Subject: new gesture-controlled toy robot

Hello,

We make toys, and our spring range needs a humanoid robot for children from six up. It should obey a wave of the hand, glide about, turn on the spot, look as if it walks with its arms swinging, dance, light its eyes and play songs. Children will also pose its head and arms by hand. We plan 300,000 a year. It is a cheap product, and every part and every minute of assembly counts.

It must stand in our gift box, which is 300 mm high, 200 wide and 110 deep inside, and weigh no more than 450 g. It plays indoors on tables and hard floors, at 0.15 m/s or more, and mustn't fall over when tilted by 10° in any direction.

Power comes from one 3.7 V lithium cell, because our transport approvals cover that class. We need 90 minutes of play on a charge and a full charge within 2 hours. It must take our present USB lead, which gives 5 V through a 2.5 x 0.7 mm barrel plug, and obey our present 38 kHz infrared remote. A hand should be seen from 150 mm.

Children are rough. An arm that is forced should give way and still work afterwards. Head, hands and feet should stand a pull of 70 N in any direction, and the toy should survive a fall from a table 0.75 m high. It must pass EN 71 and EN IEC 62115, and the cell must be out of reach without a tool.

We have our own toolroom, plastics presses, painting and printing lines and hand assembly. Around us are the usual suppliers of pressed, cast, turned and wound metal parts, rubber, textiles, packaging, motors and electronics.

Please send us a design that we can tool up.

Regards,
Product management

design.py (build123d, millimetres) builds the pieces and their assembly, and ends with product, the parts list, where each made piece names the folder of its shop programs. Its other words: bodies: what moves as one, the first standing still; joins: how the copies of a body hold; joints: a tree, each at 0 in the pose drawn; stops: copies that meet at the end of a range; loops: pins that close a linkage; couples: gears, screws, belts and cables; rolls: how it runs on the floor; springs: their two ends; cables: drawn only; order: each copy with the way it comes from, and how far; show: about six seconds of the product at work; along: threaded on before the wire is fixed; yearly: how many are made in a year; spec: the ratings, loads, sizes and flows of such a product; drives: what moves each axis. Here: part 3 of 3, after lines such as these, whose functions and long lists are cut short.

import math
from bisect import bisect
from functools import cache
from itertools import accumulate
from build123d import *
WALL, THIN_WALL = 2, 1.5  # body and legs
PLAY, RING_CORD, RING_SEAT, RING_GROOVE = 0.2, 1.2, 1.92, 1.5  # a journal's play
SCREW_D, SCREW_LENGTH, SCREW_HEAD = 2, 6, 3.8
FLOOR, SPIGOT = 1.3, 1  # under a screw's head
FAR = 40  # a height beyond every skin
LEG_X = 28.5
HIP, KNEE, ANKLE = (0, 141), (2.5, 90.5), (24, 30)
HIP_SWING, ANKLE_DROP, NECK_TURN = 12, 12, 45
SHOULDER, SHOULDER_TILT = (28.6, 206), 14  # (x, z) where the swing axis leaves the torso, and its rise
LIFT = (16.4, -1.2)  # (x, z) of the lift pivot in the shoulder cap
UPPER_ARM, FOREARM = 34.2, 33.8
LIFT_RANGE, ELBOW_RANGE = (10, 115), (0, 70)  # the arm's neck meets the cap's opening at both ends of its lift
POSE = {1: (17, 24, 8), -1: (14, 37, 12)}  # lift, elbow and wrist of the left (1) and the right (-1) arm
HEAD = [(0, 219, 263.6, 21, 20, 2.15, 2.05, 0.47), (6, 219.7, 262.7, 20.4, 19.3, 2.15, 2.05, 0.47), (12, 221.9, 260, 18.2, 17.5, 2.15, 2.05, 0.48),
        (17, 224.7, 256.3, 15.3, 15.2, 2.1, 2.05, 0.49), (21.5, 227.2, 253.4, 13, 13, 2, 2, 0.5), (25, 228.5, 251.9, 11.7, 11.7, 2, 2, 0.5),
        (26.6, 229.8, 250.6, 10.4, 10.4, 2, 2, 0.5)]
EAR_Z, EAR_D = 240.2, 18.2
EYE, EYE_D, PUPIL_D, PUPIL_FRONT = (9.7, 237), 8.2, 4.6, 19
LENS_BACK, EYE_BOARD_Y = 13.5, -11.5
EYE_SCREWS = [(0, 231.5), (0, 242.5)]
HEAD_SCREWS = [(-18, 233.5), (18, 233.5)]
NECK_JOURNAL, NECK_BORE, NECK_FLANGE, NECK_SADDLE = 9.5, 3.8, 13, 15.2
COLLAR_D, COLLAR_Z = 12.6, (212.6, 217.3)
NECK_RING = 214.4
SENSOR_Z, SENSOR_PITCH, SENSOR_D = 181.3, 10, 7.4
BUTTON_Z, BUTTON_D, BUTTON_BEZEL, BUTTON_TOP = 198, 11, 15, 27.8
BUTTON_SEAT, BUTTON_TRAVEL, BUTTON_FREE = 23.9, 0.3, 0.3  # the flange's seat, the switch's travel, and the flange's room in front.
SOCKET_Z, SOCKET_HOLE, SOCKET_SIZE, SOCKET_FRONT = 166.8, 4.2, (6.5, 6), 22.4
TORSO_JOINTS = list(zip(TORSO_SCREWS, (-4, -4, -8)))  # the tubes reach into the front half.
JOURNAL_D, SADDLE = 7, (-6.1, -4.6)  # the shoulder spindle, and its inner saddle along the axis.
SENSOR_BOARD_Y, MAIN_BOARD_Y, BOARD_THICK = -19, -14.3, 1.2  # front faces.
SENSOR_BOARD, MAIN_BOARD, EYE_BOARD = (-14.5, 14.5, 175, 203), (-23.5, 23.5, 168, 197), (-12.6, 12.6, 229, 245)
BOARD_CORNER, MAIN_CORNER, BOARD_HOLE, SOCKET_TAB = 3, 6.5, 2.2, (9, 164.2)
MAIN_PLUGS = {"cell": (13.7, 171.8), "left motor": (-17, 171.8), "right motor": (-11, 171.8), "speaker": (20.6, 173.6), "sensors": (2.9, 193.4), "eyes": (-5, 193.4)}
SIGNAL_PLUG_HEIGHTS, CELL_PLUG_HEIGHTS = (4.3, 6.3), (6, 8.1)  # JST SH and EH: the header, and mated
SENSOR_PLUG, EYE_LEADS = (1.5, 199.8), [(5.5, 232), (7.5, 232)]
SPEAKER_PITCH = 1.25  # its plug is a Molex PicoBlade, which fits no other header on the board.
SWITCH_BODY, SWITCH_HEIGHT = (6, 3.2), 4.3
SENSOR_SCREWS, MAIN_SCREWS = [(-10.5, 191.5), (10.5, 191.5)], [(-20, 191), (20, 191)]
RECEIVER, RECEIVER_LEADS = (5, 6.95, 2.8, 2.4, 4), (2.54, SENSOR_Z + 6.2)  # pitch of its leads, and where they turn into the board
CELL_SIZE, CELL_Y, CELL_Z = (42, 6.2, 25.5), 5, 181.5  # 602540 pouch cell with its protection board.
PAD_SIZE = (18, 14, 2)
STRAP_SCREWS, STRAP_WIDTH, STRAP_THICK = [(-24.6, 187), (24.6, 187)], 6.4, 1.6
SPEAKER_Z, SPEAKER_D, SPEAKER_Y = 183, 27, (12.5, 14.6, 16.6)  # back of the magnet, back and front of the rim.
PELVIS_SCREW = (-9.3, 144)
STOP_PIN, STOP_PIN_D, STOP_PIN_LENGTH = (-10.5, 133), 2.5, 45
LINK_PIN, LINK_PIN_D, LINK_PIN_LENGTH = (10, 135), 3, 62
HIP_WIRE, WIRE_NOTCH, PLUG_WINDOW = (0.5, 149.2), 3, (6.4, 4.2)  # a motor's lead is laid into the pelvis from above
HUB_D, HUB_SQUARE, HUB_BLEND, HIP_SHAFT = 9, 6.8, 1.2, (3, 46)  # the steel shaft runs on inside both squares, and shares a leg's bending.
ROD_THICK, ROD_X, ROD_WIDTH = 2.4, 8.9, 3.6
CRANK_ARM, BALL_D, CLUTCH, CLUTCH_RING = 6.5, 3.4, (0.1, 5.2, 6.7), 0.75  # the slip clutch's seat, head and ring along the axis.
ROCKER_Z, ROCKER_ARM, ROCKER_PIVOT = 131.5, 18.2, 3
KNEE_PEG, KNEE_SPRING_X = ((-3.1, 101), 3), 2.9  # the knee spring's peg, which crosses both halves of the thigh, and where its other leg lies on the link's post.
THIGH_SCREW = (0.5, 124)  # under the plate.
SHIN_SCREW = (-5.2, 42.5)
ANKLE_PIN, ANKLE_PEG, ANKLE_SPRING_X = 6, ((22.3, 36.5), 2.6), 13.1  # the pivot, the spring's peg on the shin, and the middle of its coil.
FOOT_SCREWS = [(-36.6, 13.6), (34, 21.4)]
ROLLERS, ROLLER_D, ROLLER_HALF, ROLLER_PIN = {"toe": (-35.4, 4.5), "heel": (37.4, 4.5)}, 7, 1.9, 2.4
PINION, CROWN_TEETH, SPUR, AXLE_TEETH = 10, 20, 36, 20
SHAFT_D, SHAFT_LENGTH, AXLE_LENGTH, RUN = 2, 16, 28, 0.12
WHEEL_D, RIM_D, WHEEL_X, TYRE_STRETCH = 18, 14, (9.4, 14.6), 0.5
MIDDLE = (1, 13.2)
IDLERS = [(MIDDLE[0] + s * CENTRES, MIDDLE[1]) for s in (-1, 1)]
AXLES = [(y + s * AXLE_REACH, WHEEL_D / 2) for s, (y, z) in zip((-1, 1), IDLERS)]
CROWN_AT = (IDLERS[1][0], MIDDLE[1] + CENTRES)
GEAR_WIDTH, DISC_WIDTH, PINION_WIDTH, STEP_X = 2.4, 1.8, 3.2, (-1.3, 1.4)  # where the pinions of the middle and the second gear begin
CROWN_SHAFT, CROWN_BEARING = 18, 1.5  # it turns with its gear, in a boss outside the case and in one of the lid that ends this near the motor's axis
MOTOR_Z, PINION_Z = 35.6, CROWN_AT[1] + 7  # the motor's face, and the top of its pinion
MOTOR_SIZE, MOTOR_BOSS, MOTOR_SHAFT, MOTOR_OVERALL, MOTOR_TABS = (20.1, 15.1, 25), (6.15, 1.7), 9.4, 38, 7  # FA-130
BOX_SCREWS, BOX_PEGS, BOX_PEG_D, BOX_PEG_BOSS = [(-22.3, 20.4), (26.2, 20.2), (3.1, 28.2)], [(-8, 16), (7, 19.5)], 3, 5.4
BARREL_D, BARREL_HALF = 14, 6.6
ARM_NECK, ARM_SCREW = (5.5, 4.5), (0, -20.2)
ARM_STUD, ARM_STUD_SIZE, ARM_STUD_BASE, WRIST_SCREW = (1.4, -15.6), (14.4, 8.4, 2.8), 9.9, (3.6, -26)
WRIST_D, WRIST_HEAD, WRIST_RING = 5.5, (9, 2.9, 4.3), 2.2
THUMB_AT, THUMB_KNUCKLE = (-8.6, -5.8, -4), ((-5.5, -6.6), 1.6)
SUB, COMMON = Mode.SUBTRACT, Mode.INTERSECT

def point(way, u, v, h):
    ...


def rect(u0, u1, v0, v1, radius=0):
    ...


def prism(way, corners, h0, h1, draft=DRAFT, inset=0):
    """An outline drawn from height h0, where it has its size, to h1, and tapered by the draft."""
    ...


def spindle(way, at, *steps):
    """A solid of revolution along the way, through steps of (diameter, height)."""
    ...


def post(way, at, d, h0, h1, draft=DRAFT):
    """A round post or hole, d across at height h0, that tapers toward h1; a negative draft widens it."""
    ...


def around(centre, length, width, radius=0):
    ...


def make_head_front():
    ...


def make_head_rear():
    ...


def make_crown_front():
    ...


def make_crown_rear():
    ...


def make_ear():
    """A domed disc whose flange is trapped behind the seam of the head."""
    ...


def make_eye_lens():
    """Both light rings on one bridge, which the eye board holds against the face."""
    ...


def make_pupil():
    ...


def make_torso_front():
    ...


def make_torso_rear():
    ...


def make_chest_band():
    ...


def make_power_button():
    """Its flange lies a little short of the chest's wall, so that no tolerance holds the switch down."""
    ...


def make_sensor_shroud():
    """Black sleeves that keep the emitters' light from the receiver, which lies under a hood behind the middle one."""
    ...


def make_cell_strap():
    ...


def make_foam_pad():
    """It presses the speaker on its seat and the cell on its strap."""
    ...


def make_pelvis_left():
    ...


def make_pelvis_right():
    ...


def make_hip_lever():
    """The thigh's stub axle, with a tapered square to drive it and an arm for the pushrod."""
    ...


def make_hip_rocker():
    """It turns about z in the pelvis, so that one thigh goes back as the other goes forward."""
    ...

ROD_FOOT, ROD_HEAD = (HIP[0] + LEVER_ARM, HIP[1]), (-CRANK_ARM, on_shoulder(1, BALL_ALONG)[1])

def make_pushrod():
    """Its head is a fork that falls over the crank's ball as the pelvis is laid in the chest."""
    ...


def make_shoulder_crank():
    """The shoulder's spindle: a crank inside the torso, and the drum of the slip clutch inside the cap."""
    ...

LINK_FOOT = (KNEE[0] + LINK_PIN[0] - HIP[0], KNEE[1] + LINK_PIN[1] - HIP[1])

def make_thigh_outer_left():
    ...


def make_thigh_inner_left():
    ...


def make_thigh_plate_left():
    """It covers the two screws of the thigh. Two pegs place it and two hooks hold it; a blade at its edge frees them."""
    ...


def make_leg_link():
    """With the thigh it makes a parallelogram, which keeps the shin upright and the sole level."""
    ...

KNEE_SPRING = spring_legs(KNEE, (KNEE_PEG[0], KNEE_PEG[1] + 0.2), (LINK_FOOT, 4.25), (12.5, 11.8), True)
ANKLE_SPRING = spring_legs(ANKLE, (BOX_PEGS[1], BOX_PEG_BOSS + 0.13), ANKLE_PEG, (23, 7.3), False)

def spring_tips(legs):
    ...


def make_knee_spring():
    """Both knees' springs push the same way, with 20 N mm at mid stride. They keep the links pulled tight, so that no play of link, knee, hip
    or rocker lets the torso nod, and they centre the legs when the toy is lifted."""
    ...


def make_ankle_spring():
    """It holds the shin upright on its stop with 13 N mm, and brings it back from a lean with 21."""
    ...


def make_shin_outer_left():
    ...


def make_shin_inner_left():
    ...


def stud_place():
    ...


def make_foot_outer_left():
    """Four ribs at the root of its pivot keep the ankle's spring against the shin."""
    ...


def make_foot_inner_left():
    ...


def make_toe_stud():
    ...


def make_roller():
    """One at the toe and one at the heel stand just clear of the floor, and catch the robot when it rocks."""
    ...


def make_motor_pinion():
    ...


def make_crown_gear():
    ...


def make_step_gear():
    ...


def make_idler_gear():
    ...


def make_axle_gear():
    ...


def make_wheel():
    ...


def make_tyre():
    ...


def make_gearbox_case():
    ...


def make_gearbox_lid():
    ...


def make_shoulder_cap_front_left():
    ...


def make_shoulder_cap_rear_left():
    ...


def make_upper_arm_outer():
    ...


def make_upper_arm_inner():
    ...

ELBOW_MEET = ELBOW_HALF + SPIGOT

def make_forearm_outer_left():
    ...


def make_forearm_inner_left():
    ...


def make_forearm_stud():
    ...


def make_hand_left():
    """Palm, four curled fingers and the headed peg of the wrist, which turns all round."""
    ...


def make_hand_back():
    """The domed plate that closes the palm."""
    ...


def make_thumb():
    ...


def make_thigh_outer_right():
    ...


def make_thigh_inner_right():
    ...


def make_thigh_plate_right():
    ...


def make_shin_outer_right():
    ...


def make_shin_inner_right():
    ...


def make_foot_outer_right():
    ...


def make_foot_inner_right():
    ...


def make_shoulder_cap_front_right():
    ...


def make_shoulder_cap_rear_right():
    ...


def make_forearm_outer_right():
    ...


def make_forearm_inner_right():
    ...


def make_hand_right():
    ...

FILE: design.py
# ---------------------------------------------------------------- boards: y is the robot's height, and the thickness runs to +z.
def board(size, screws, corner=BOARD_CORNER, tab=None):
    with BuildPart() as laminate:
        with BuildSketch():
            with Locations(((size[0] + size[1]) / 2, (size[2] + size[3]) / 2)):
                RectangleRounded(size[1] - size[0], size[3] - size[2], corner)
            if tab:
                with Locations((0, size[2])):
                    RectangleRounded(tab[0], 2 * (size[2] - tab[1]), 1)
                fillet([v for v in vertices() if abs(v.Y - size[2]) < 0.01 and abs(v.X) < tab[0]], 1)
            with Locations(*screws):
                Circle(BOARD_HOLE / 2, mode=SUB)
        extrude(amount=BOARD_THICK)
    return laminate.part


def make_main_board():
    return board(MAIN_BOARD, MAIN_SCREWS, MAIN_CORNER, SOCKET_TAB)


def make_sensor_board():
    return board(SENSOR_BOARD, SENSOR_SCREWS)


def make_eye_board():
    return board(EYE_BOARD, EYE_SCREWS)


# ---------------------------------------------------------------- bought parts
def make_screw():
    with BuildPart() as screw:
        add(spindle("+Z", (0, 0), (0.4, -SCREW_LENGTH), (SCREW_D, 1.6 - SCREW_LENGTH), (SCREW_D, 0), (SCREW_HEAD, 0), (SCREW_HEAD, 0.95), (2.6, 1.66)))
        with Locations((0, 0, 1.6)):
            Box(2, 0.5, 1.6, mode=SUB)
            Box(0.5, 2, 1.6, mode=SUB)
    return screw.part


def make_pin(d, length):
    with BuildPart() as pin:
        Cylinder(d / 2, length, align=(Align.CENTER, Align.CENTER, Align.MIN))
        chamfer(pin.edges().filter_by(GeomType.CIRCLE), d / 10)
    return pin.part


def make_ring(d):
    with BuildPart() as ring:
        Torus((d + RING_CORD) / 2, RING_CORD / 2)
    return ring.part


def make_motor_case():
    """130 size; it stands on its front face, with the shaft below."""
    width, flats, length = MOTOR_SIZE
    with BuildPart() as case:
        Cylinder(width / 2, length, align=(Align.CENTER, Align.CENTER, Align.MIN))
        Box(flats, width, 3 * length, mode=COMMON)
        add([post("+Z", (0, 0), MOTOR_BOSS[0], -MOTOR_BOSS[1], 0, 0), post("+Z", (0, 0), 10, length, length + 2.3, 0)])
        with Locations(*[(0, side * MOTOR_TABS, length + 1.5) for side in (1, -1)]):
            Box(2, 0.4, 3)
        add(post("+Z", (0, 0), SHAFT_D + 0.06, -2, length + 3, 0), mode=SUB)
        add(post("+Z", (0, 0), 13.4, 2.4, 17.6, 0), mode=SUB)
    return case.part


def make_motor_rotor():
    with BuildPart() as rotor:
        add(spindle("+Z", (0, 0), (SHAFT_D, -MOTOR_SHAFT), (SHAFT_D, 2.5), (12.8, 2.5), (12.8, 17.5), (SHAFT_D, 17.5), (SHAFT_D, MOTOR_OVERALL - MOTOR_SHAFT)))
    return rotor.part


def make_cell():
    with BuildPart() as cell:
        Box(*CELL_SIZE, align=(Align.CENTER, Align.MIN, Align.CENTER))
        fillet(cell.edges().filter_by(Axis.X), 1.5)
    return cell.part


def make_speaker():
    magnet, back, front = SPEAKER_Y
    with BuildPart() as speaker:
        add(spindle("+Y", (0, 0), (13, magnet), (13, back - 0.8), (22, back), (SPEAKER_D, back), (SPEAKER_D, front), (SPEAKER_D - 3, front), (9, front - 1.2), (0, front - 0.6)))
    return speaker.part


def make_charge_socket():
    """For a barrel plug of 2.5 x 0.7."""
    with BuildPart() as socket:
        add(prism("-Y", around((0, 0), *SOCKET_SIZE), -MAIN_BOARD_Y, SOCKET_FRONT, 0))
        add(post("-Y", (0, 0), 3, SOCKET_FRONT - 7, FAR, 0), mode=SUB)
        add(post("-Y", (0, 0), 0.7, SOCKET_FRONT - 7.5, SOCKET_FRONT - 1.2, 0))
    return socket.part


def make_lamp():
    """The 5 mm case of an infrared emitter, standing on its board."""
    with BuildPart() as lamp:
        add(spindle("+Z", (0, 0), (5.8, 0), (5.8, 1), (5, 1), (5, 6.1)))
        with Locations((0, 0, 6.1)):
            Sphere(2.5, arc_size1=0)
    return lamp.part


def make_receiver():
    """TSOP38238 on its back, with the lens on the origin and its three leads bent down to the board."""
    (width, length, depth, end, lens), (pitch, pads) = RECEIVER, RECEIVER_LEADS
    with BuildPart() as receiver:
        add(prism("+Z", rect(-width / 2, width / 2, -end, length - end), 0, depth, 0))
        with Locations((0, 0, depth)):
            Sphere(lens / 2, arc_size1=0)
        bend = pads - SENSOR_Z
        lead = [(length - end - 0.5, 0.9), (bend - 0.2, 0.9), (bend - 0.2, 0), (bend + 0.2, 0), (bend + 0.2, 1.3), (length - end - 0.5, 1.3)]
        add([prism("+X", lead, k * pitch - 0.3, k * pitch + 0.3, 0) for k in (-1, 0, 1)])
    return receiver.part


def make_switch_body():
    with BuildPart() as body:
        Box(SWITCH_BODY[0], SWITCH_BODY[0], SWITCH_BODY[1], align=(Align.CENTER, Align.CENTER, Align.MIN))
        add(post("+Z", (0, 0), 3.6, 1.5, 5, 0), mode=SUB)
    return body.part


def make_switch_plunger():
    with BuildPart() as plunger:
        add(post("+Z", (0, 0), 3.5, 1.5 + BUTTON_TRAVEL, SWITCH_HEIGHT, 0))
    return plunger.part


# ---------------------------------------------------------------- places
SIDES = {1: "left", -1: "right"}
ALONG_X, FORWARD, BACKWARD = Plane.YZ.location, Plane.XZ.location, Rot(0, 0, 180) * Plane.XZ.location  # they lay a piece's z along +x, -y and +y


def leg(side):
    return Pos(side * LEG_X, 0, 0)


def arm(side):
    """The frames of the shoulder cap, the upper arm, the forearm and the hand."""
    lift, elbow, wrist = POSE[side]
    cap_at = Pos(side * SHOULDER[0], 0, SHOULDER[1]) * Rot(0, -side * SHOULDER_TILT, 0)
    upper_at = cap_at * Pos(side * LIFT[0], 0, LIFT[1]) * Rot(0, side * (SHOULDER_TILT - lift), 0)
    forearm_at = upper_at * Pos(0, 0, -UPPER_ARM) * Rot(-elbow, 0, 0)
    return cap_at, upper_at, forearm_at, forearm_at * Pos(0, 0, -FOREARM) * Rot(0, 0, side * wrist)


def knee_spring_at(side):
    return leg(side) * Pos(side * KNEE_SPRING_X - spring_tips(KNEE_SPRING)[1][0], *KNEE)


def ankle_spring_at(side):
    return leg(side) * Pos(side * ANKLE_SPRING_X - spring_tips(ANKLE_SPRING)[1][0] / 2, *ANKLE)


def handed(side, axis="Z"):
    """Half a turn, for a piece that both sides share."""
    return Rot(0, 180 * (side < 0 and axis == "Y"), 180 * (side < 0 and axis == "Z"))


def outward(side):
    return "+X" if side > 0 else "-X"


def head_on(way, at, h):
    """A screw whose head bears at that height."""
    return Plane(point(way, *at, h), z_dir=point(way, 0, 0, 1)).location


def on_shaft(side, at, x=0, turn=0):
    return leg(side) * Pos(x, *at) * ALONG_X * Rot(0, 0, turn)


def meshing(at, teeth, mate_at, mate_teeth, mate_turn):
    """The turn that puts a gear's teeth between those of its mate."""
    line = math.degrees(math.atan2(at[1] - mate_at[1], at[0] - mate_at[0]))
    return line + 180 + ((line - mate_turn) * mate_teeth + 180) / teeth


IDLER_TURNS = [meshing(at, SPUR, MIDDLE, PINION, 0) for at in IDLERS]
AXLE_TURNS = [meshing(at, AXLE_TEETH, idler, SPUR, turn) for at, idler, turn in zip(AXLES, IDLERS, IDLER_TURNS)]
SECOND_TURN = meshing(IDLERS[1], PINION, MIDDLE, SPUR, 0)
CROWN_TURN = meshing(CROWN_AT, PINION, IDLERS[1], SPUR, SECOND_TURN)
PINION_TURN = ((90 - CROWN_TURN) * CROWN_TEETH + 180) / PINION
SEAT = SPIGOT + FLOOR
MOTOR_AT = (0, CROWN_AT[0], MOTOR_Z)
WHEELS = [leg(side) * Pos(0, *at) * handed(way) * Pos(WHEEL_X[0], 0, 0) * ALONG_X for side in SIDES for at in AXLES for way in (1, -1)]
SENSOR_FACE = Pos(0, SENSOR_BOARD_Y, 0) * FORWARD

if __name__ == "__main__":
    screw, step_gear, idler_gear, axle_gear, wheel, tyre = make_screw(), make_step_gear(), make_idler_gear(), make_axle_gear(), make_wheel(), make_tyre()

    def each(places, piece):
        return [place * piece for place in places]

    assembly = Compound(children=[
        Pos() * make_torso_front(),  # Torso front-1
        Pos() * make_torso_rear(),  # Torso rear-1
        Pos() * make_chest_band(),  # Chest band-1
        Pos(0, -BUTTON_SEAT, BUTTON_Z) * FORWARD * make_power_button(),  # Power button-1
        Pos() * make_sensor_shroud(),  # Sensor shroud-1
        Pos(0, SENSOR_BOARD_Y, 0) * BACKWARD * make_sensor_board(),  # Sensor board-1
        *each([SENSOR_FACE * Pos(side * SENSOR_PITCH, SENSOR_Z) for side in SIDES], make_lamp()),  # Infrared emitter
        SENSOR_FACE * Pos(0, SENSOR_Z) * make_receiver(),  # Infrared receiver-1
        SENSOR_FACE * Pos(0, BUTTON_Z) * make_switch_body(),  # Switch body-1
        SENSOR_FACE * Pos(0, BUTTON_Z) * make_switch_plunger(),  # Switch plunger-1
        Pos(0, MAIN_BOARD_Y, 0) * BACKWARD * make_main_board(),  # Main board-1
        Pos(0, 0, SOCKET_Z) * make_charge_socket(),  # Charge socket-1
        Pos(0, 0, SPEAKER_Z) * make_speaker(),  # Speaker-1
        Pos(0, (CELL_Y + CELL_SIZE[1] + SPEAKER_Y[0] + PAD_SIZE[2]) / 2, SPEAKER_Z) * FORWARD * make_foam_pad(),  # Foam pad-1
        Pos(0, CELL_Y, CELL_Z) * make_cell(),  # Cell-1
        Pos(0, CELL_Y, STRAP_SCREWS[0][1]) * FORWARD * make_cell_strap(),  # Cell strap-1
        *each([head_on("+Y", at, meet + FLOOR) for at, meet in TORSO_JOINTS], screw),  # Torso screw
        *each([head_on("+Y", at, SENSOR_BOARD_Y + BOARD_THICK) for at in SENSOR_SCREWS], screw),  # Sensor screw
        *each([head_on("+Y", at, MAIN_BOARD_Y + BOARD_THICK) for at in MAIN_SCREWS], screw),  # Board screw
        *each([head_on("-Y", at, STRAP_THICK - CELL_Y) for at in STRAP_SCREWS], screw),  # Strap screw

        Pos() * make_head_front(),  # Head front-1
        Pos() * make_head_rear(),  # Head rear-1
        Pos() * make_crown_front(),  # Crown front-1
        Pos() * make_crown_rear(),  # Crown rear-1
        *each([handed(side) * Pos(HEAD[-1][0] - WALL, 0, EAR_Z) * ALONG_X for side in SIDES], make_ear()),  # Ear
        Pos() * make_eye_lens(),  # Eye lens-1
        *each([Pos(side * EYE[0], -LENS_BACK - 1.2, EYE[1]) * FORWARD for side in SIDES], make_pupil()),  # Pupil
        Pos(0, EYE_BOARD_Y + BOARD_THICK, 0) * FORWARD * make_eye_board(),  # Eye board-1
        *each([head_on("+Y", at, EYE_BOARD_Y + BOARD_THICK) for at in EYE_SCREWS], screw),  # Eye screw
        *each([head_on("+Y", at, SEAT) for at in HEAD_SCREWS], screw),  # Head screw
        Pos(0, 0, NECK_RING) * make_ring(NECK_JOURNAL),  # Neck ring-1

        Pos() * make_pelvis_left(),  # Pelvis left-1
        Pos() * make_pelvis_right(),  # Pelvis right-1
        head_on("+X", PELVIS_SCREW, SEAT) * screw,  # Pelvis screw-1
        Pos(-STOP_PIN_LENGTH / 2, *STOP_PIN) * ALONG_X * make_pin(STOP_PIN_D, STOP_PIN_LENGTH),  # Stop pin-1
        Pos(-LINK_PIN_LENGTH / 2, *LINK_PIN) * ALONG_X * make_pin(LINK_PIN_D, LINK_PIN_LENGTH),  # Link pin-1
        Pos(-HIP_SHAFT[1] / 2, *HIP) * ALONG_X * make_pin(*HIP_SHAFT),  # Hip shaft-1
        *each([Pos(0, *HIP) * handed(side, "Y") for side in SIDES], make_hip_lever()),  # Hip lever
        Pos(0, HIP[0], ROCKER_Z) * make_hip_rocker(),  # Hip rocker-1
        *each([Pos(side * ROD_X, 0, 0) for side in SIDES], make_pushrod()),  # Pushrod

        leg(1) * make_thigh_outer_left(),  # Thigh outer left-1
        leg(1) * make_thigh_inner_left(),  # Thigh inner left-1
        leg(1) * make_thigh_plate_left(),  # Thigh plate left-1
        leg(1) * make_shin_outer_left(),  # Shin outer left-1
        leg(1) * make_shin_inner_left(),  # Shin inner left-1
        leg(1) * make_foot_outer_left(),  # Foot outer left-1
        leg(1) * make_foot_inner_left(),  # Foot inner left-1
        leg(-1) * make_thigh_outer_right(),  # Thigh outer right-1
        leg(-1) * make_thigh_inner_right(),  # Thigh inner right-1
        leg(-1) * make_thigh_plate_right(),  # Thigh plate right-1
        leg(-1) * make_shin_outer_right(),  # Shin outer right-1
        leg(-1) * make_shin_inner_right(),  # Shin inner right-1
        leg(-1) * make_foot_outer_right(),  # Foot outer right-1
        leg(-1) * make_foot_inner_right(),  # Foot inner right-1
        *each(map(leg, SIDES), make_leg_link()),  # Leg link
        *each([leg(side) * stud_place() for side in SIDES], make_toe_stud()),  # Toe stud
        *each([on_shaft(side, at) for side in SIDES for at in ROLLERS.values()], make_roller()),  # Roller
        *each(map(knee_spring_at, SIDES), make_knee_spring()),  # Knee spring
        *each(map(ankle_spring_at, SIDES), make_ankle_spring()),  # Ankle spring
        *each([leg(side) * head_on(outward(side), HIP, FLOOR) for side in SIDES], screw),  # Hip screw
        *each([leg(side) * head_on(outward(side), THIGH_SCREW, SEAT) for side in SIDES], screw),  # Thigh screw
        *each([leg(side) * head_on(outward(-side), at, SEAT) for side in SIDES for at in (KNEE, SHIN_SCREW)], screw),  # Shin screw
        *each([leg(side) * head_on(outward(-side), at, SEAT) for side in SIDES for at in FOOT_SCREWS], screw),  # Foot screw

        *each(map(leg, SIDES), make_gearbox_case()),  # Gearbox case
        *each(map(leg, SIDES), make_gearbox_lid()),  # Gearbox lid
        *each([leg(side) * head_on("-X", at, SEAT) for side in SIDES for at in BOX_SCREWS], screw),  # Gearbox screw
        *each([leg(side) * Pos(MOTOR_AT) for side in SIDES], make_motor_case()),  # Motor case
        *each([leg(side) * Pos(MOTOR_AT) for side in SIDES], make_motor_rotor()),  # Motor rotor
        *each([leg(side) * Pos(0, CROWN_AT[0], PINION_Z) * Rot(0, 0, PINION_TURN) * Rot(180, 0, 0) for side in SIDES], make_motor_pinion()),  # Motor pinion
        *each([on_shaft(side, CROWN_AT, 0, CROWN_TURN) for side in SIDES], make_crown_gear()),  # Crown gear
        *each([on_shaft(side, at, x, turn) for side in SIDES for at, x, turn in ((MIDDLE, STEP_X[0], 0), (IDLERS[1], STEP_X[1], SECOND_TURN))], step_gear),  # Step gear
        *each([on_shaft(side, at, 0, turn) for side in SIDES for at, turn in zip(IDLERS, IDLER_TURNS)], idler_gear),  # Idler gear
        *each([on_shaft(side, at, 0, turn) for side in SIDES for at, turn in zip(AXLES, AXLE_TURNS)], axle_gear),  # Axle gear
        *each([on_shaft(side, at, -SHAFT_LENGTH / 2) for side in SIDES for at in (*IDLERS, MIDDLE)], make_pin(SHAFT_D, SHAFT_LENGTH)),  # Gear shaft
        *each([on_shaft(side, CROWN_AT, -SHAFT_LENGTH / 2) for side in SIDES], make_pin(SHAFT_D, CROWN_SHAFT)),  # Crown shaft
        *each([on_shaft(side, at, -AXLE_LENGTH / 2) for side in SIDES for at in AXLES], make_pin(SHAFT_D, AXLE_LENGTH)),  # Axle
        *each(WHEELS, wheel),  # Wheel
        *each(WHEELS, tyre),  # Tyre

        *each([arm(side)[0] * handed(side, "Y") for side in SIDES], make_shoulder_crank()),  # Shoulder crank
        *each([arm(side)[0] * Pos(side * CLUTCH_RING, 0, 0) * ALONG_X for side in SIDES], make_ring(JOURNAL_D)),  # Shoulder ring
        arm(1)[0] * make_shoulder_cap_front_left(),  # Shoulder cap front left-1
        arm(1)[0] * make_shoulder_cap_rear_left(),  # Shoulder cap rear left-1
        arm(-1)[0] * make_shoulder_cap_front_right(),  # Shoulder cap front right-1
        arm(-1)[0] * make_shoulder_cap_rear_right(),  # Shoulder cap rear right-1
        *each([arm(side)[1] * handed(side) for side in SIDES], make_upper_arm_outer()),  # Upper arm outer
        *each([arm(side)[1] * handed(side) for side in SIDES], make_upper_arm_inner()),  # Upper arm inner
        arm(1)[2] * make_forearm_outer_left(),  # Forearm outer left-1
        arm(1)[2] * make_forearm_inner_left(),  # Forearm inner left-1
        arm(-1)[2] * make_forearm_outer_right(),  # Forearm outer right-1
        arm(-1)[2] * make_forearm_inner_right(),  # Forearm inner right-1
        *each([arm(side)[2] * Pos(0, *ARM_STUD) * handed(side) * Pos(ARM_STUD_BASE, 0, 0) * ALONG_X for side in SIDES], make_forearm_stud()),  # Forearm stud
        arm(1)[3] * make_hand_left(),  # Hand left-1
        arm(-1)[3] * make_hand_right(),  # Hand right-1
        *each([arm(side)[3] * handed(side) for side in SIDES], make_hand_back()),  # Hand back
        *each([arm(side)[3] * Pos(0, 0, WRIST_RING) for side in SIDES], make_ring(WRIST_D)),  # Wrist ring
        *each([arm(side)[3] * Pos(side * THUMB_AT[0], *THUMB_AT[1:]) * handed(side) for side in SIDES], make_thumb()),  # Thumb
        *each([arm(side)[0] * head_on("+Y", (side * LIFT[0], LIFT[1]), BARREL_HALF + SEAT) for side in SIDES], screw),  # Shoulder screw
        *each([arm(side)[1] * head_on(outward(-side), ARM_SCREW, SEAT) for side in SIDES], screw),  # Arm screw
        *each([arm(side)[2] * head_on(outward(-side), (0, 0), ELBOW_MEET + FLOOR) for side in SIDES], screw),  # Elbow screw
        *each([arm(side)[2] * head_on(outward(-side), WRIST_SCREW, SEAT) for side in SIDES], screw),  # Wrist screw
    ])


# ---------------------------------------------------------------- the product
WHITE, BLUE, BLACK = "white plastic", "#1f4fb4 paint", "black plastic"
X, Y, Z = [1, 0, 0], [0, 1, 0], [0, 0, 1]
RATIO = CROWN_TEETH / PINION * (SPUR / PINION) ** 2 * AXLE_TEETH / PINION
MOTOR, MOTOR_RPM, SWITCH = "130 DC motor 3.7 V 10000 rpm 0.35 A with knurled shaft and 100 nF suppressor", 10000, "tact switch 6 x 6 x 4.3 50 mA"


def made(material, finish, *names):
    return {name: {"folder": name.lower().replace(" ", "_"), "material": material, "finish": finish} for name in names}


def both(*names):
    return [f"{name} {word}" for name in names for word in SIDES.values()]


def copies(name, count, first=1):
    return [f"{name}-{k}" for k in range(first, first + count)]


def of(side, name, count=1):
    """The copies on one side of a piece that both sides share."""
    return copies(name, count, 1 + count * (side < 0))


def spot(frame, *at):
    return [round(c, 3) for c in (frame * Pos(*at)).position]


def heading(frame, *way):
    return [round(c, 5) for c in (frame * Pos(*way)).position - frame.position]


def put(names, way=None, travel=30):
    return {"put": [names] if isinstance(names, str) else names, **({"from": way, "travel": travel} if way else {})}


def stretched(ring):
    return {"put": [ring], "in_place": "opened"}


def group(name, way, travel, *steps):
    """Steps that are built aside, and the step that puts them in."""
    return [{"group": name, "steps": list(steps)}, put("@" + name, way, travel)]


def back(way):
    return [-c for c in way]


def hinge(name, on, moves, at, axis, **more):
    return {"name": name, "type": "hinge", "on": on, "moves": moves, "at": at, "axis": axis, **more}

def foot_drive(side):
    """Bodies, joins, joints, couples and assembly steps of one gearbox."""
    word, foot_name = SIDES[side], f"{SIDES[side]} foot"
    (case,), (lid,), (motor,), (rotor,), (pinion,), (crown_gear,) = [of(side, n) for n in ("Gearbox case", "Gearbox lid", "Motor case", "Motor rotor", "Motor pinion", "Crown gear")]
    (middle, second), idlers, axle_gears, axles = [of(side, n, 2) for n in ("Step gear", "Idler gear", "Axle gear", "Axle")]
    shafts, (crown_shaft,), wheels, tyres = of(side, "Gear shaft", 3), of(side, "Crown shaft"), of(side, "Wheel", 4), of(side, "Tyre", 4)
    turning = {"front axle": (AXLES[0], [axles[0], axle_gears[0], *wheels[:2], *tyres[:2]]), "rear axle": (AXLES[1], [axles[1], axle_gears[1], *wheels[2:], *tyres[2:]]),
               "front idler": (IDLERS[0], idlers[:1]), "rear idler": (IDLERS[1], idlers[1:]), "middle gear": (MIDDLE, [middle]), "second gear": (IDLERS[1], [second]),
               "crown gear": (CROWN_AT, [crown_gear, crown_shaft])}
    train = [("rear idler", "rear axle", -AXLE_TEETH / SPUR, idlers[1], axle_gears[1]), ("middle gear", "rear idler", -SPUR / PINION, middle, idlers[1]),
             ("front idler", "middle gear", -PINION / SPUR, idlers[0], middle), ("front axle", "front idler", -SPUR / AXLE_TEETH, axle_gears[0], idlers[0]),
             ("second gear", "middle gear", -SPUR / PINION, second, middle), ("crown gear", "second gear", -SPUR / PINION, crown_gear, second),
             ("rotor", "crown gear", -CROWN_TEETH / PINION, pinion, crown_gear)]
    return {
        "bodies": {**{f"{word} {name}": parts for name, (at, parts) in turning.items()}, f"{word} rotor": [rotor, pinion]},
        # Gears and wheels are pressed onto knurls; the tyres are stretched onto their rims
        "joins": [[a, b, "press"] for a, b in [(pinion, rotor), (crown_gear, crown_shaft), *zip(axle_gears, axles), *zip(tyres, wheels), *[(w, axles[k // 2]) for k, w in enumerate(wheels)]]],
        "joints": [*[hinge(f"{word} {name}", foot_name, f"{word} {name}", spot(leg(side), 0, *at), X) for name, (at, parts) in turning.items()],
                   hinge(f"{word} rotor", foot_name, f"{word} rotor", spot(leg(side), *MOTOR_AT), Z)],
        "couples": [{"follows": f"{word} {follows}", "drive": f"{word} {drive}", "ratio": ratio, "between": [a, b]} for follows, drive, ratio, a, b in train],
        "drives": [{"joint": f"{word} rear axle", "by": [motor, rotor], "rated": 0.02, "peak": 0.055, "speed": round(6 * MOTOR_RPM / RATIO)}],
        "fixed": [case, lid, motor, *shafts, *of(side, "Gearbox screw", 3)],
        "steps": [put(case), put(shafts, back(X)), put(second, back(X)),
                  *group(f"{word} crown gear", back(X), 30, put(crown_gear), put(crown_shaft, back(X))), put(middle, back(X)), put(idlers, back(X)),
                  *[step for k in (0, 1) for step in group(f"{word} axle {k + 1}", back(X), 40, put(axles[k]), put(axle_gears[k], X))],
                  *group(f"{word} motor", back(X), 30, put([motor, rotor]), put(pinion, back(Z), 10)),
                  put(lid, back(X)), put(of(side, "Gearbox screw", 3), back(X), 20),
                  *[step for k in range(4) for way in [back(X) if k % 2 else X] for step in group(f"{word} wheel {k + 1}", way, 15, put(wheels[k]), put(tyres[k], way, 10))]]}


def one_leg(side):
    word, out, drive = SIDES[side], [side, 0, 0], foot_drive(side)
    thigh_out, thigh_in, plate, shin_out, shin_in, foot_out, foot_in = [f"{n} {word}-1" for n in ("Thigh outer", "Thigh inner", "Thigh plate", "Shin outer", "Shin inner", "Foot outer", "Foot inner")]
    (link,), (lever,), (toe,), (knee_spring,), (ankle_spring,) = [of(side, n) for n in ("Leg link", "Hip lever", "Toe stud", "Knee spring", "Ankle spring")]
    rollers = {f"{word} {end} roller": (copy, place) for (end, place), copy in zip(ROLLERS.items(), of(side, "Roller", 2))}
    thigh, shin_name, foot_name = f"{word} thigh", f"{word} shin", f"{word} foot"
    at, swing = lambda yz: spot(leg(side), 0, *yz), [-HIP_SWING, HIP_SWING]
    return {
        "bodies": {thigh: [thigh_out, thigh_in, plate, lever, *of(side, "Hip screw"), *of(side, "Thigh screw")], shin_name: [shin_out, shin_in, *of(side, "Shin screw", 2)],
                   f"{word} link": [link], foot_name: [foot_out, foot_in, toe, *of(side, "Foot screw", 2), *drive["fixed"]],
                   **{name: [copy] for name, (copy, place) in rollers.items()}, **drive["bodies"]},
        "joins": [[plate, thigh_out, "snap"], [toe, foot_out, "glue"], *drive["joins"]],
        "joints": [hinge(f"{word} hip", "torso", thigh, at(HIP), X, range=swing), hinge(f"{word} knee", thigh, shin_name, at(KNEE), X),
                   hinge(f"{word} link", shin_name, f"{word} link", at(LINK_FOOT), X), hinge(f"{word} ankle", shin_name, foot_name, at(ANKLE), X, range=[0, ANKLE_DROP], lifted=True),
                   *[hinge(name, foot_name, name, at(place), X) for name, (copy, place) in rollers.items()], *drive["joints"]],
        "stops": [*[{"joint": f"{word} hip", "at": end, "between": [thigh_in, "Stop pin-1"]} for end in swing], {"joint": f"{word} ankle", "at": 0, "between": [shin_out, foot_out]},
                  {"joint": f"{word} ankle", "at": ANKLE_DROP, "between": [shin_in, *of(side, "Gearbox lid" if side > 0 else "Gearbox case")]}],
        "loops": [{"between": [f"{word} link", "torso"], "at": at(LINK_PIN), "axis": X},
                  {"between": [thigh, "rocker"], "at": [side * ROCKER_ARM, HIP[0], ROCKER_Z], "axis": X, "type": "slot", "along": [side * (HIP[1] - ROCKER_Z) / ROCKER_ARM, 0, 1]}],
        "springs": [{"copy": copy, **{end: [body, spot(place, *tip)] for end, body, tip in zip(("from", "to"), (first, shin_name), spring_tips(legs))}}
                    for copy, place, legs, first in ((knee_spring, knee_spring_at(side), KNEE_SPRING, thigh), (ankle_spring, ankle_spring_at(side), ANKLE_SPRING, foot_name))],
        "couples": drive["couples"], "drives": drive["drives"],
        # Each spring is hooked on while its half lies open. A nest holds the closed leg at mid stride: the square enters first and turns the lever, and 8 mm later
        # the pins and the rocker's ball find their funnels. Then the motor's lead is laid into the notch of the pelvis.
        "order": [*group(f"{word} leg", out, 40, put(shin_out), put(thigh_out, back(out)), put(knee_spring, back(out)), put(link, back(out)), put(thigh_in, back(out)),
                         put(of(side, "Thigh screw"), out), *group(f"{word} outer foot", out, 30, put(foot_out), put(ankle_spring, back(out))),
                         *group(f"{word} gearbox", back(out), 50, *drive["steps"]), put(shin_in, back(out)), put(of(side, "Shin screw", 2), back(out)),
                         put(of(side, "Roller", 2), back(out)), put(foot_in, back(out), 40), put(of(side, "Foot screw", 2), back(out)), put(toe, heading(stud_place(), 0, 0, 1), 8)),
                  put(of(side, "Hip screw"), out), put(plate, out, 10)]}


def one_arm(side):
    word, (cap_at, upper_at, forearm_at, hand_at), (lift, elbow, wrist) = SIDES[side], arm(side), POSE[side]
    cap_front, cap_rear, fore_out, fore_in, hand = [f"{n} {word}-1" for n in ("Shoulder cap front", "Shoulder cap rear", "Forearm outer", "Forearm inner", "Hand")]
    (rod,), (crank,), (upper_out,), (upper_in,), (arm_stud,), (plate,), (thumb,), (clutch_ring,), (wrist_ring,) = [
        of(side, n) for n in ("Pushrod", "Shoulder crank", "Upper arm outer", "Upper arm inner", "Forearm stud", "Hand back", "Thumb", "Shoulder ring", "Wrist ring")]
    out, palm, spindle_axis = heading(upper_at, side, 0, 0), heading(hand_at, side, 0, 0), heading(cap_at, 1, 0, 0)
    return {
        "bodies": {f"{word} pushrod": [rod], f"{word} crank": [crank, clutch_ring], f"{word} shoulder": [cap_front, cap_rear, *of(side, "Shoulder screw")],
                   f"{word} upper arm": [upper_out, upper_in, *of(side, "Arm screw")],
                   f"{word} forearm": [fore_out, fore_in, arm_stud, *of(side, "Elbow screw"), *of(side, "Wrist screw")], f"{word} hand": [hand, plate, thumb, wrist_ring]},
        "joins": [[arm_stud, fore_out, "glue"], [plate, hand, "glue"], [thumb, hand, "glue"]],
        "joints": [hinge(f"{word} pushrod", f"{word} thigh", f"{word} pushrod", [side * ROD_X, *ROD_FOOT], X),
                   hinge(f"{word} swing", "torso", f"{word} crank", spot(cap_at, 0, 0, 0), spindle_axis),
                   # The clutch slips all round; the arm passes the ear once it is lifted a little
                   hinge(f"{word} shoulder", f"{word} crank", f"{word} shoulder", spot(cap_at, 0, 0, 0), spindle_axis, after={f"{word} lift": 15}, holds_by=[clutch_ring, cap_front]),
                   hinge(f"{word} lift", f"{word} shoulder", f"{word} upper arm", spot(upper_at, 0, 0, 0), [0, -side, 0], range=[end - lift for end in LIFT_RANGE], holds_by=[cap_rear, upper_out]),
                   hinge(f"{word} elbow", f"{word} upper arm", f"{word} forearm", spot(forearm_at, 0, 0, 0), heading(upper_at, -1, 0, 0), range=[end - elbow for end in ELBOW_RANGE],
                         holds_by=[fore_in, upper_in]),
                   hinge(f"{word} wrist", f"{word} forearm", f"{word} hand", spot(hand_at, 0, 0, 0), heading(hand_at, 0, 0, side), holds_by=[wrist_ring, fore_in])],
        "loops": [{"between": [f"{word} pushrod", f"{word} crank"], "at": [side * ROD_X, *ROD_HEAD], "axis": Y, "type": "slot", "along": X}],
        "arm order": group(f"{word} arm", Y, 90, put(cap_front),
                       *group(f"{word} limb", Y, 40, put(fore_out), put(arm_stud, out, 10),
                              *group(f"{word} hand", back(out), 30, put(hand), put(plate, palm, 10), put(thumb, back(palm), 10), stretched(wrist_ring)),
                              *group(f"{word} upper arm", back(out), 30, put(upper_out), put(upper_in, back(out)), put(of(side, "Arm screw"), back(out), 20)),
                              put(fore_in, back(out)), put([*of(side, "Elbow screw"), *of(side, "Wrist screw")], back(out), 20)),
                       *group(f"{word} clutch", Y, 30, put(crank), stretched(clutch_ring)), put(cap_rear, Y), put(of(side, "Shoulder screw"), Y, 20))}


def wire(pole, *through, d=0.8):
    return {"d": d, "finish": "red rubber" if pole > 0 else "black rubber", "through": [list(step) for step in through]}


def plugged(name, shift, height=4.3, up=0):
    """Where a lead leaves its plug on the main board."""
    x, z = MAIN_PLUGS[name]
    return "torso", [shift - x, MAIN_BOARD_Y + BOARD_THICK + height, z + up], Y


def motor_lead(side, pole):
    word, apart, down = SIDES[side], 0.5 * pole, back(Z)
    x, tab = side * LEG_X + apart, CROWN_AT[0] + pole * MOTOR_TABS
    return wire(pole, plugged(f"{word} motor", -0.75 * pole), ("torso", [4.5 + 6.5 * side + apart, -3.4 - side, 168], [-0.8, 0, -0.6]), ("torso", [side * 5.6, -2.6 + apart, 157], down),
                ("torso", [side * 12, HIP_WIRE[0] + apart, HIP_WIRE[1]], [side, 0, 0]), (f"{word} thigh", [side * 20, HIP_WIRE[0] + apart, HIP_WIRE[1]], [side, 0, 0]),
                (f"{word} thigh", [x, -7.4, 141], down), (f"{word} thigh", [x, -8.6, 115], down), (f"{word} thigh", [x, -7.3, 86], down),
                (f"{word} shin", [x, tab / 2 - 2, 74], [0, 0.8, -0.6]), (f"{word} foot", [side * LEG_X, tab, MOTOR_Z + MOTOR_SIZE[2] + 3], down))


def eye_lead(pole):
    x, z = EYE_LEADS[pole < 0]
    return wire(pole, *[plugged("eyes", 0.5 * pole, height) for height in SIGNAL_PLUG_HEIGHTS], ("torso", [3 + 0.5 * pole, -1.4, 198], [-0.4, 0.3, 1]),
                ("torso", [0.6 * pole, 0, 209], Z), ("head", [-0.6 * pole, 0.6 * pole, 222], Z), ("head", [x, EYE_BOARD_Y + BOARD_THICK, z], back(Y)))


def slack(y, pole):
    """A loop in the right side of the chest, long enough to lay the back beside the front."""
    return [("torso", [-19.5, y + 0.6 * pole, 182], Z), ("torso", [-23.5, y + 0.6 * pole, 193], back(X)), ("torso", [-27.5, y + 0.6 * pole, 186], back(Z))]


def cell_lead(pole):
    z = 175 + pole
    return wire(pole, *[plugged("cell", 1.25 * pole, height) for height in CELL_PLUG_HEIGHTS], ("torso", [-16 + 1.25 * pole, -0.6 + 0.2 * pole, 175.5], [-0.6, 0.2, 1]),
                *slack(-2.4, pole), ("torso", [-26.4, 4, z], [0, 1, -0.3]), ("torso", [-CELL_SIZE[0] / 2, CELL_Y + CELL_SIZE[1] / 2, z], X), d=1)


def speaker_lead(pole):
    z = SPEAKER_Z - 3 + 0.6 * pole
    return wire(pole, plugged("speaker", 0, up=-SPEAKER_PITCH / 2 * pole), *slack(-5.2, pole), ("torso", [-29, 1, z], Y), ("torso", [-21, 13, z], X), ("torso", [-9, SPEAKER_Y[1] - 0.5, z], [1, 0.4, 0]))


def sensor_lead(k):
    x, z = [(a + b) / 2 for a, b in zip(SENSOR_PLUG, MAIN_PLUGS["sensors"])]
    return wire(1 if k == 0 else -1, *[plugged("sensors", 2.5 - k, height) for height in SIGNAL_PLUG_HEIGHTS], ("torso", [2.5 - k - x, -3.3, z], [0.2, 0, 1]),
                *[("torso", [2.5 - k - SENSOR_PLUG[0], SENSOR_BOARD_Y + BOARD_THICK + height, SENSOR_PLUG[1]], back(Y)) for height in reversed(SIGNAL_PLUG_HEIGHTS)], d=0.7)


LIMBS = [limb(side) for limb in (one_leg, one_arm) for side in SIDES]


def gathered(key):
    return [item for limb in LIMBS for item in limb.get(key, [])]


product = {
    "name": "Gesture-controlled humanoid toy robot",
    "yearly": 300000,
    "pieces": {
        **made("ABS", WHITE, "Torso front", "Torso rear", "Power button", "Cell strap", "Head front", "Head rear", "Upper arm outer", "Upper arm inner", "Hand back", "Thumb",
               "Gearbox case", "Gearbox lid", *both("Pelvis", "Thigh outer", "Thigh inner", "Shin outer", "Shin inner", "Foot outer", "Foot inner", "Forearm outer", "Forearm inner", "Hand")),
        **made("ABS", BLUE, "Chest band", "Crown front", "Crown rear", "Ear", "Toe stud", "Forearm stud", *both("Thigh plate", "Shoulder cap front", "Shoulder cap rear")),
        **made("ABS", BLACK, "Sensor shroud", "Pupil"),
        **made("PC", "#19b4f0 plastic", "Eye lens"),
        **made("acetal (POM)", WHITE, "Hip lever", "Hip rocker", "Pushrod", "Shoulder crank", "Roller", "Motor pinion", "Crown gear", "Step gear", "Idler gear", "Axle gear", "Wheel"),
        **made("acetal (POM)", BLACK, "Leg link"),
        **made("stainless spring steel 301", "steel", "Knee spring", "Ankle spring"),
        **made("TPE", "black rubber", "Tyre"),
        **made("foam", "black foam", "Foam pad"),
        **made("FR4", "green", "Main board", "Sensor board", "Eye board"),
        **{f"{name} screw": {"bought": f"TAPPING {SCREW_D}x{SCREW_LENGTH}"}
           for name in ("Torso", "Sensor", "Board", "Strap", "Eye", "Head", "Pelvis", "Hip", "Thigh", "Shin", "Foot", "Gearbox", "Shoulder", "Arm", "Elbow", "Wrist")},
        "Gear shaft": {"bought": f"ISO2338 {SHAFT_D}x{SHAFT_LENGTH}"},
        # Knurls lie only where a moulding is pressed on, and their crests are 0.16 over the size; they are drawn plain
        **{name: {"bought": f"{kind} {d} x {length}", "material": "steel", "finish": "steel"} for name, kind, d, length in (
            ("Hip shaft", "hardened pin", *HIP_SHAFT), ("Link pin", "hardened knurled pin", LINK_PIN_D, LINK_PIN_LENGTH), ("Stop pin", "knurled pin", STOP_PIN_D, STOP_PIN_LENGTH),
            ("Crown shaft", "knurled pin", SHAFT_D, CROWN_SHAFT), ("Axle", "knurled pin", SHAFT_D, AXLE_LENGTH))},
        **{f"{name} ring": {"bought": f"ORING {d}x{RING_CORD}"} for name, d in (("Neck", NECK_JOURNAL), ("Shoulder", JOURNAL_D), ("Wrist", WRIST_D))},
        "Motor case": {"bought": MOTOR, "finish": "zinc steel", "material": "steel", "grams": 11},
        "Motor rotor": {"bought": MOTOR, "finish": "steel", "material": "steel", "grams": 6},
        "Cell": {"bought": "LiPo cell 602540 3.7 V 600 mAh with protection circuit and PTC thermistor", "finish": "aluminium", "grams": 13},
        "Speaker": {"bought": "speaker 27 mm 8 ohm 0.5 W", "finish": BLACK, "grams": 5},
        "Charge socket": {"bought": "DC socket 2.5 x 0.7 5 V 1 A", "finish": BLACK, "grams": 0.6},
        "Infrared emitter": {"bought": "infrared LED 5 mm 940 nm 50 mA", "finish": "#30303a plastic", "grams": 0.3},
        "Infrared receiver": {"bought": "infrared receiver TSOP38238 38 kHz 2.5 to 5.5 V", "finish": BLACK, "grams": 0.3},
        "Switch body": {"bought": SWITCH, "finish": BLACK, "grams": 0.2},
        "Switch plunger": {"bought": SWITCH, "finish": BLACK, "grams": 0.05},
    },
    "bodies": {"torso": ["Torso front-1"],
               "head": ["Head front-1", "Head rear-1", "Crown front-1", "Crown rear-1", "Eye lens-1", "Eye board-1", "Neck ring-1",
                        *[c for n in ("Ear", "Pupil", "Eye screw", "Head screw") for c in copies(n, 2)]],
               "button": ["Power button-1", "Switch plunger-1"], "rocker": ["Hip rocker-1"], **{name: parts for limb in LIMBS for name, parts in limb["bodies"].items()}},
    "joins": [["Chest band-1", "Torso front-1", "glue"], ["Crown front-1", "Head front-1", "glue"], ["Crown rear-1", "Head rear-1", "glue"],
              *[[pupil, "Eye lens-1", "glue"] for pupil in copies("Pupil", 2)], *[[pin, "Pelvis right-1", "press"] for pin in ("Stop pin-1", "Link pin-1")],
              *[[part, "Sensor board-1", "solder"] for part in (*copies("Infrared emitter", 2), "Infrared receiver-1", "Switch body-1")], ["Charge socket-1", "Main board-1", "solder"],
              ["Foam pad-1", "Cell-1", "glue"],
              *gathered("joins")],
    "joints": [hinge("neck", "torso", "head", [0, 0, COLLAR_Z[1]], Z, range=[-NECK_TURN, NECK_TURN], holds_by=["Neck ring-1", "Torso rear-1"]),
               {"name": "power button", "type": "slide", "on": "torso", "moves": "button", "at": [0, -BUTTON_SEAT, BUTTON_Z], "axis": Y, "range": [-BUTTON_FREE, BUTTON_TRAVEL]},
               hinge("rocker", "torso", "rocker", [0, HIP[0], ROCKER_Z], Z), *gathered("joints")],
    "stops": [*[{"joint": "neck", "at": end, "between": ["Head front-1", "Torso front-1"]} for end in (-NECK_TURN, NECK_TURN)], *gathered("stops")],
    "loops": gathered("loops"), "couples": gathered("couples"), "drives": gathered("drives"), "springs": gathered("springs"),
    # Rails. The cell, 3.7 V, gives the main board 0.38 A on the mean, which is 95 minutes: two motors gliding on a level floor at 0.14 A (0.1 A of it without load),
    # sound 0.05, logic and emitters 0.03, eyes 0.02. With both motors at their rated torque and the loudest sound it gives 1 A, and when full 2.2 A at a start, by a 3 A plug.
    # The belly socket brings 5 V at 0.42 A to the charger, which fills the cell in 105 minutes; a regulator gives 3.3 V at 0.1 A to the logic.
    # The button switches that regulator on, and the controller holds it. A second press, the idle timer, the watchdog or a low cell, which lets the 3.3 V sag,
    # makes it let go; then the toy takes under 10 uA.
    # Each motor, 0.35 A at rated torque, hangs on a DRV8837 bridge of 1.8 A, by a 1 A plug and a pair through hip and knee; it is braked before it reverses.
    # Its 3.4 ohm and the 1.2 ohm of bridge, fuse, leads and cell keep a start or stall to 0.8 A, or 0.92 A on a full cell.
    # The resettable fuse in each lead holds 0.35 A and trips by 0.75 A, so it ends the stall of either foot. There are no brakes or encoders.
    # One transistor pulses the speaker at 0.2 A; another switches the eyes, 20 mA, by a pair through the neck.
    # Six leads bring 3.3 V and the emitters' pulses to the sensor board, and take back the receiver's signal and the button's, which also shuts both bridges through a diode.
    "cables": [*[motor_lead(side, pole) for side in SIDES for pole in (1, -1)], *[lead(pole) for lead in (eye_lead, cell_lead, speaker_lead) for pole in (1, -1)],
               *[sensor_lead(k) for k in range(6)]],
    "rolls": {"along": back(Y),
              "wheels": [[f"{word} {end} axle", *of(side, "Tyre", 4)[k:k + 2]] for side, word in SIDES.items() for end, k in (("front", 0), ("rear", 2))]},
    "order": [put("Pelvis right-1"), put(["Stop pin-1", "Link pin-1"], X, 60),
              *group("right lever", X, 40, put("Hip lever-2"), put("Pushrod-2", back(X), 10)), put("Hip rocker-1", X, 40), put("Hip shaft-1", X),
              *group("left lever", X, 30, put("Hip lever-1"), put("Pushrod-1", X, 10)), put("Pelvis left-1", X, 40), put("Pelvis screw-1", X),
              *gathered("order"),
              # The chest lies face down in a nest, which also bears the arms and the head until the back is on.
              {"group": "upper body", "steps": [
                  put("Torso front-1"), put("Chest band-1", back(Y), 20), put("Power button-1", Y), put("Sensor shroud-1", Y),
                  *group("sensors", Y, 30, put("Sensor board-1"), put([*copies("Infrared emitter", 2), "Infrared receiver-1"], back(Y), 10), put(["Switch body-1", "Switch plunger-1"], back(Y), 10)),
                  put(copies("Sensor screw", 2), Y), *group("controller", Y, 30, put("Main board-1"), put("Charge socket-1", back(Y), 10)), put(copies("Board screw", 2), Y),
                  *gathered("arm order"),
                  *group("head", Y, 40, put("Head front-1"), *group("eyes", Y, 30, put("Eye lens-1"), put(copies("Pupil", 2), back(Y), 10)), put("Eye board-1", Y), put(copies("Eye screw", 2), Y),
                         put(copies("Ear", 2), Y), put("Head rear-1", Y), put(copies("Head screw", 2), Y), put("Crown front-1", back(Y)), put("Crown rear-1", Y), stretched("Neck ring-1"))]},
              # The pelvis is laid into it, and the forks of the pushrods fall over the cranks' balls.
              put("@upper body", back(Y), 50),
              # The back lies beside the chest while its two long leads are plugged in.
              *group("back", Y, 50, put("Torso rear-1"), put("Speaker-1", back(Y)), put("Foam pad-1", back(Y)), put("Cell-1", back(Y)), put("Cell strap-1", back(Y)), put(copies("Strap screw", 2), back(Y))),
              put(copies("Torso screw", 3), Y, 40)],
    "show": [{"move": {"power button": BUTTON_TRAVEL}, "seconds": 0.2}, {"move": {"power button": 0}, "seconds": 0.1}, {"light": True, "seconds": 0.3},
             *[{"move": {"left hip": side * HIP_SWING, "roll": 40 * (k + 1)}, "seconds": 0.7} for k, side in enumerate((1, -1, 1, -1))],
             {"move": {"left hip": 0, "roll": 260}, "seconds": 0.8},
             {"move": {"neck": 35, "left shoulder": -80, "left elbow": 40, "left wrist": 60, "right lift": 50, "right elbow": -30}, "seconds": 1},
             {"move": {"neck": -35, "left shoulder": 0, "left elbow": 0, "left wrist": 0, "left lift": 50, "right lift": 0, "right shoulder": -80, "right elbow": 30, "right wrist": 60}, "seconds": 1},
             {"move": {"neck": 0, "left lift": 0, "right shoulder": 0, "right elbow": 0, "right wrist": 0, "roll": 0}, "seconds": 1.2}],
    "spec": {"size": [None, None, 265], "grams": 400, "volts": 3.7, "watts": 1.4, "run_hours": 1.5},  # the mass is an estimate
}
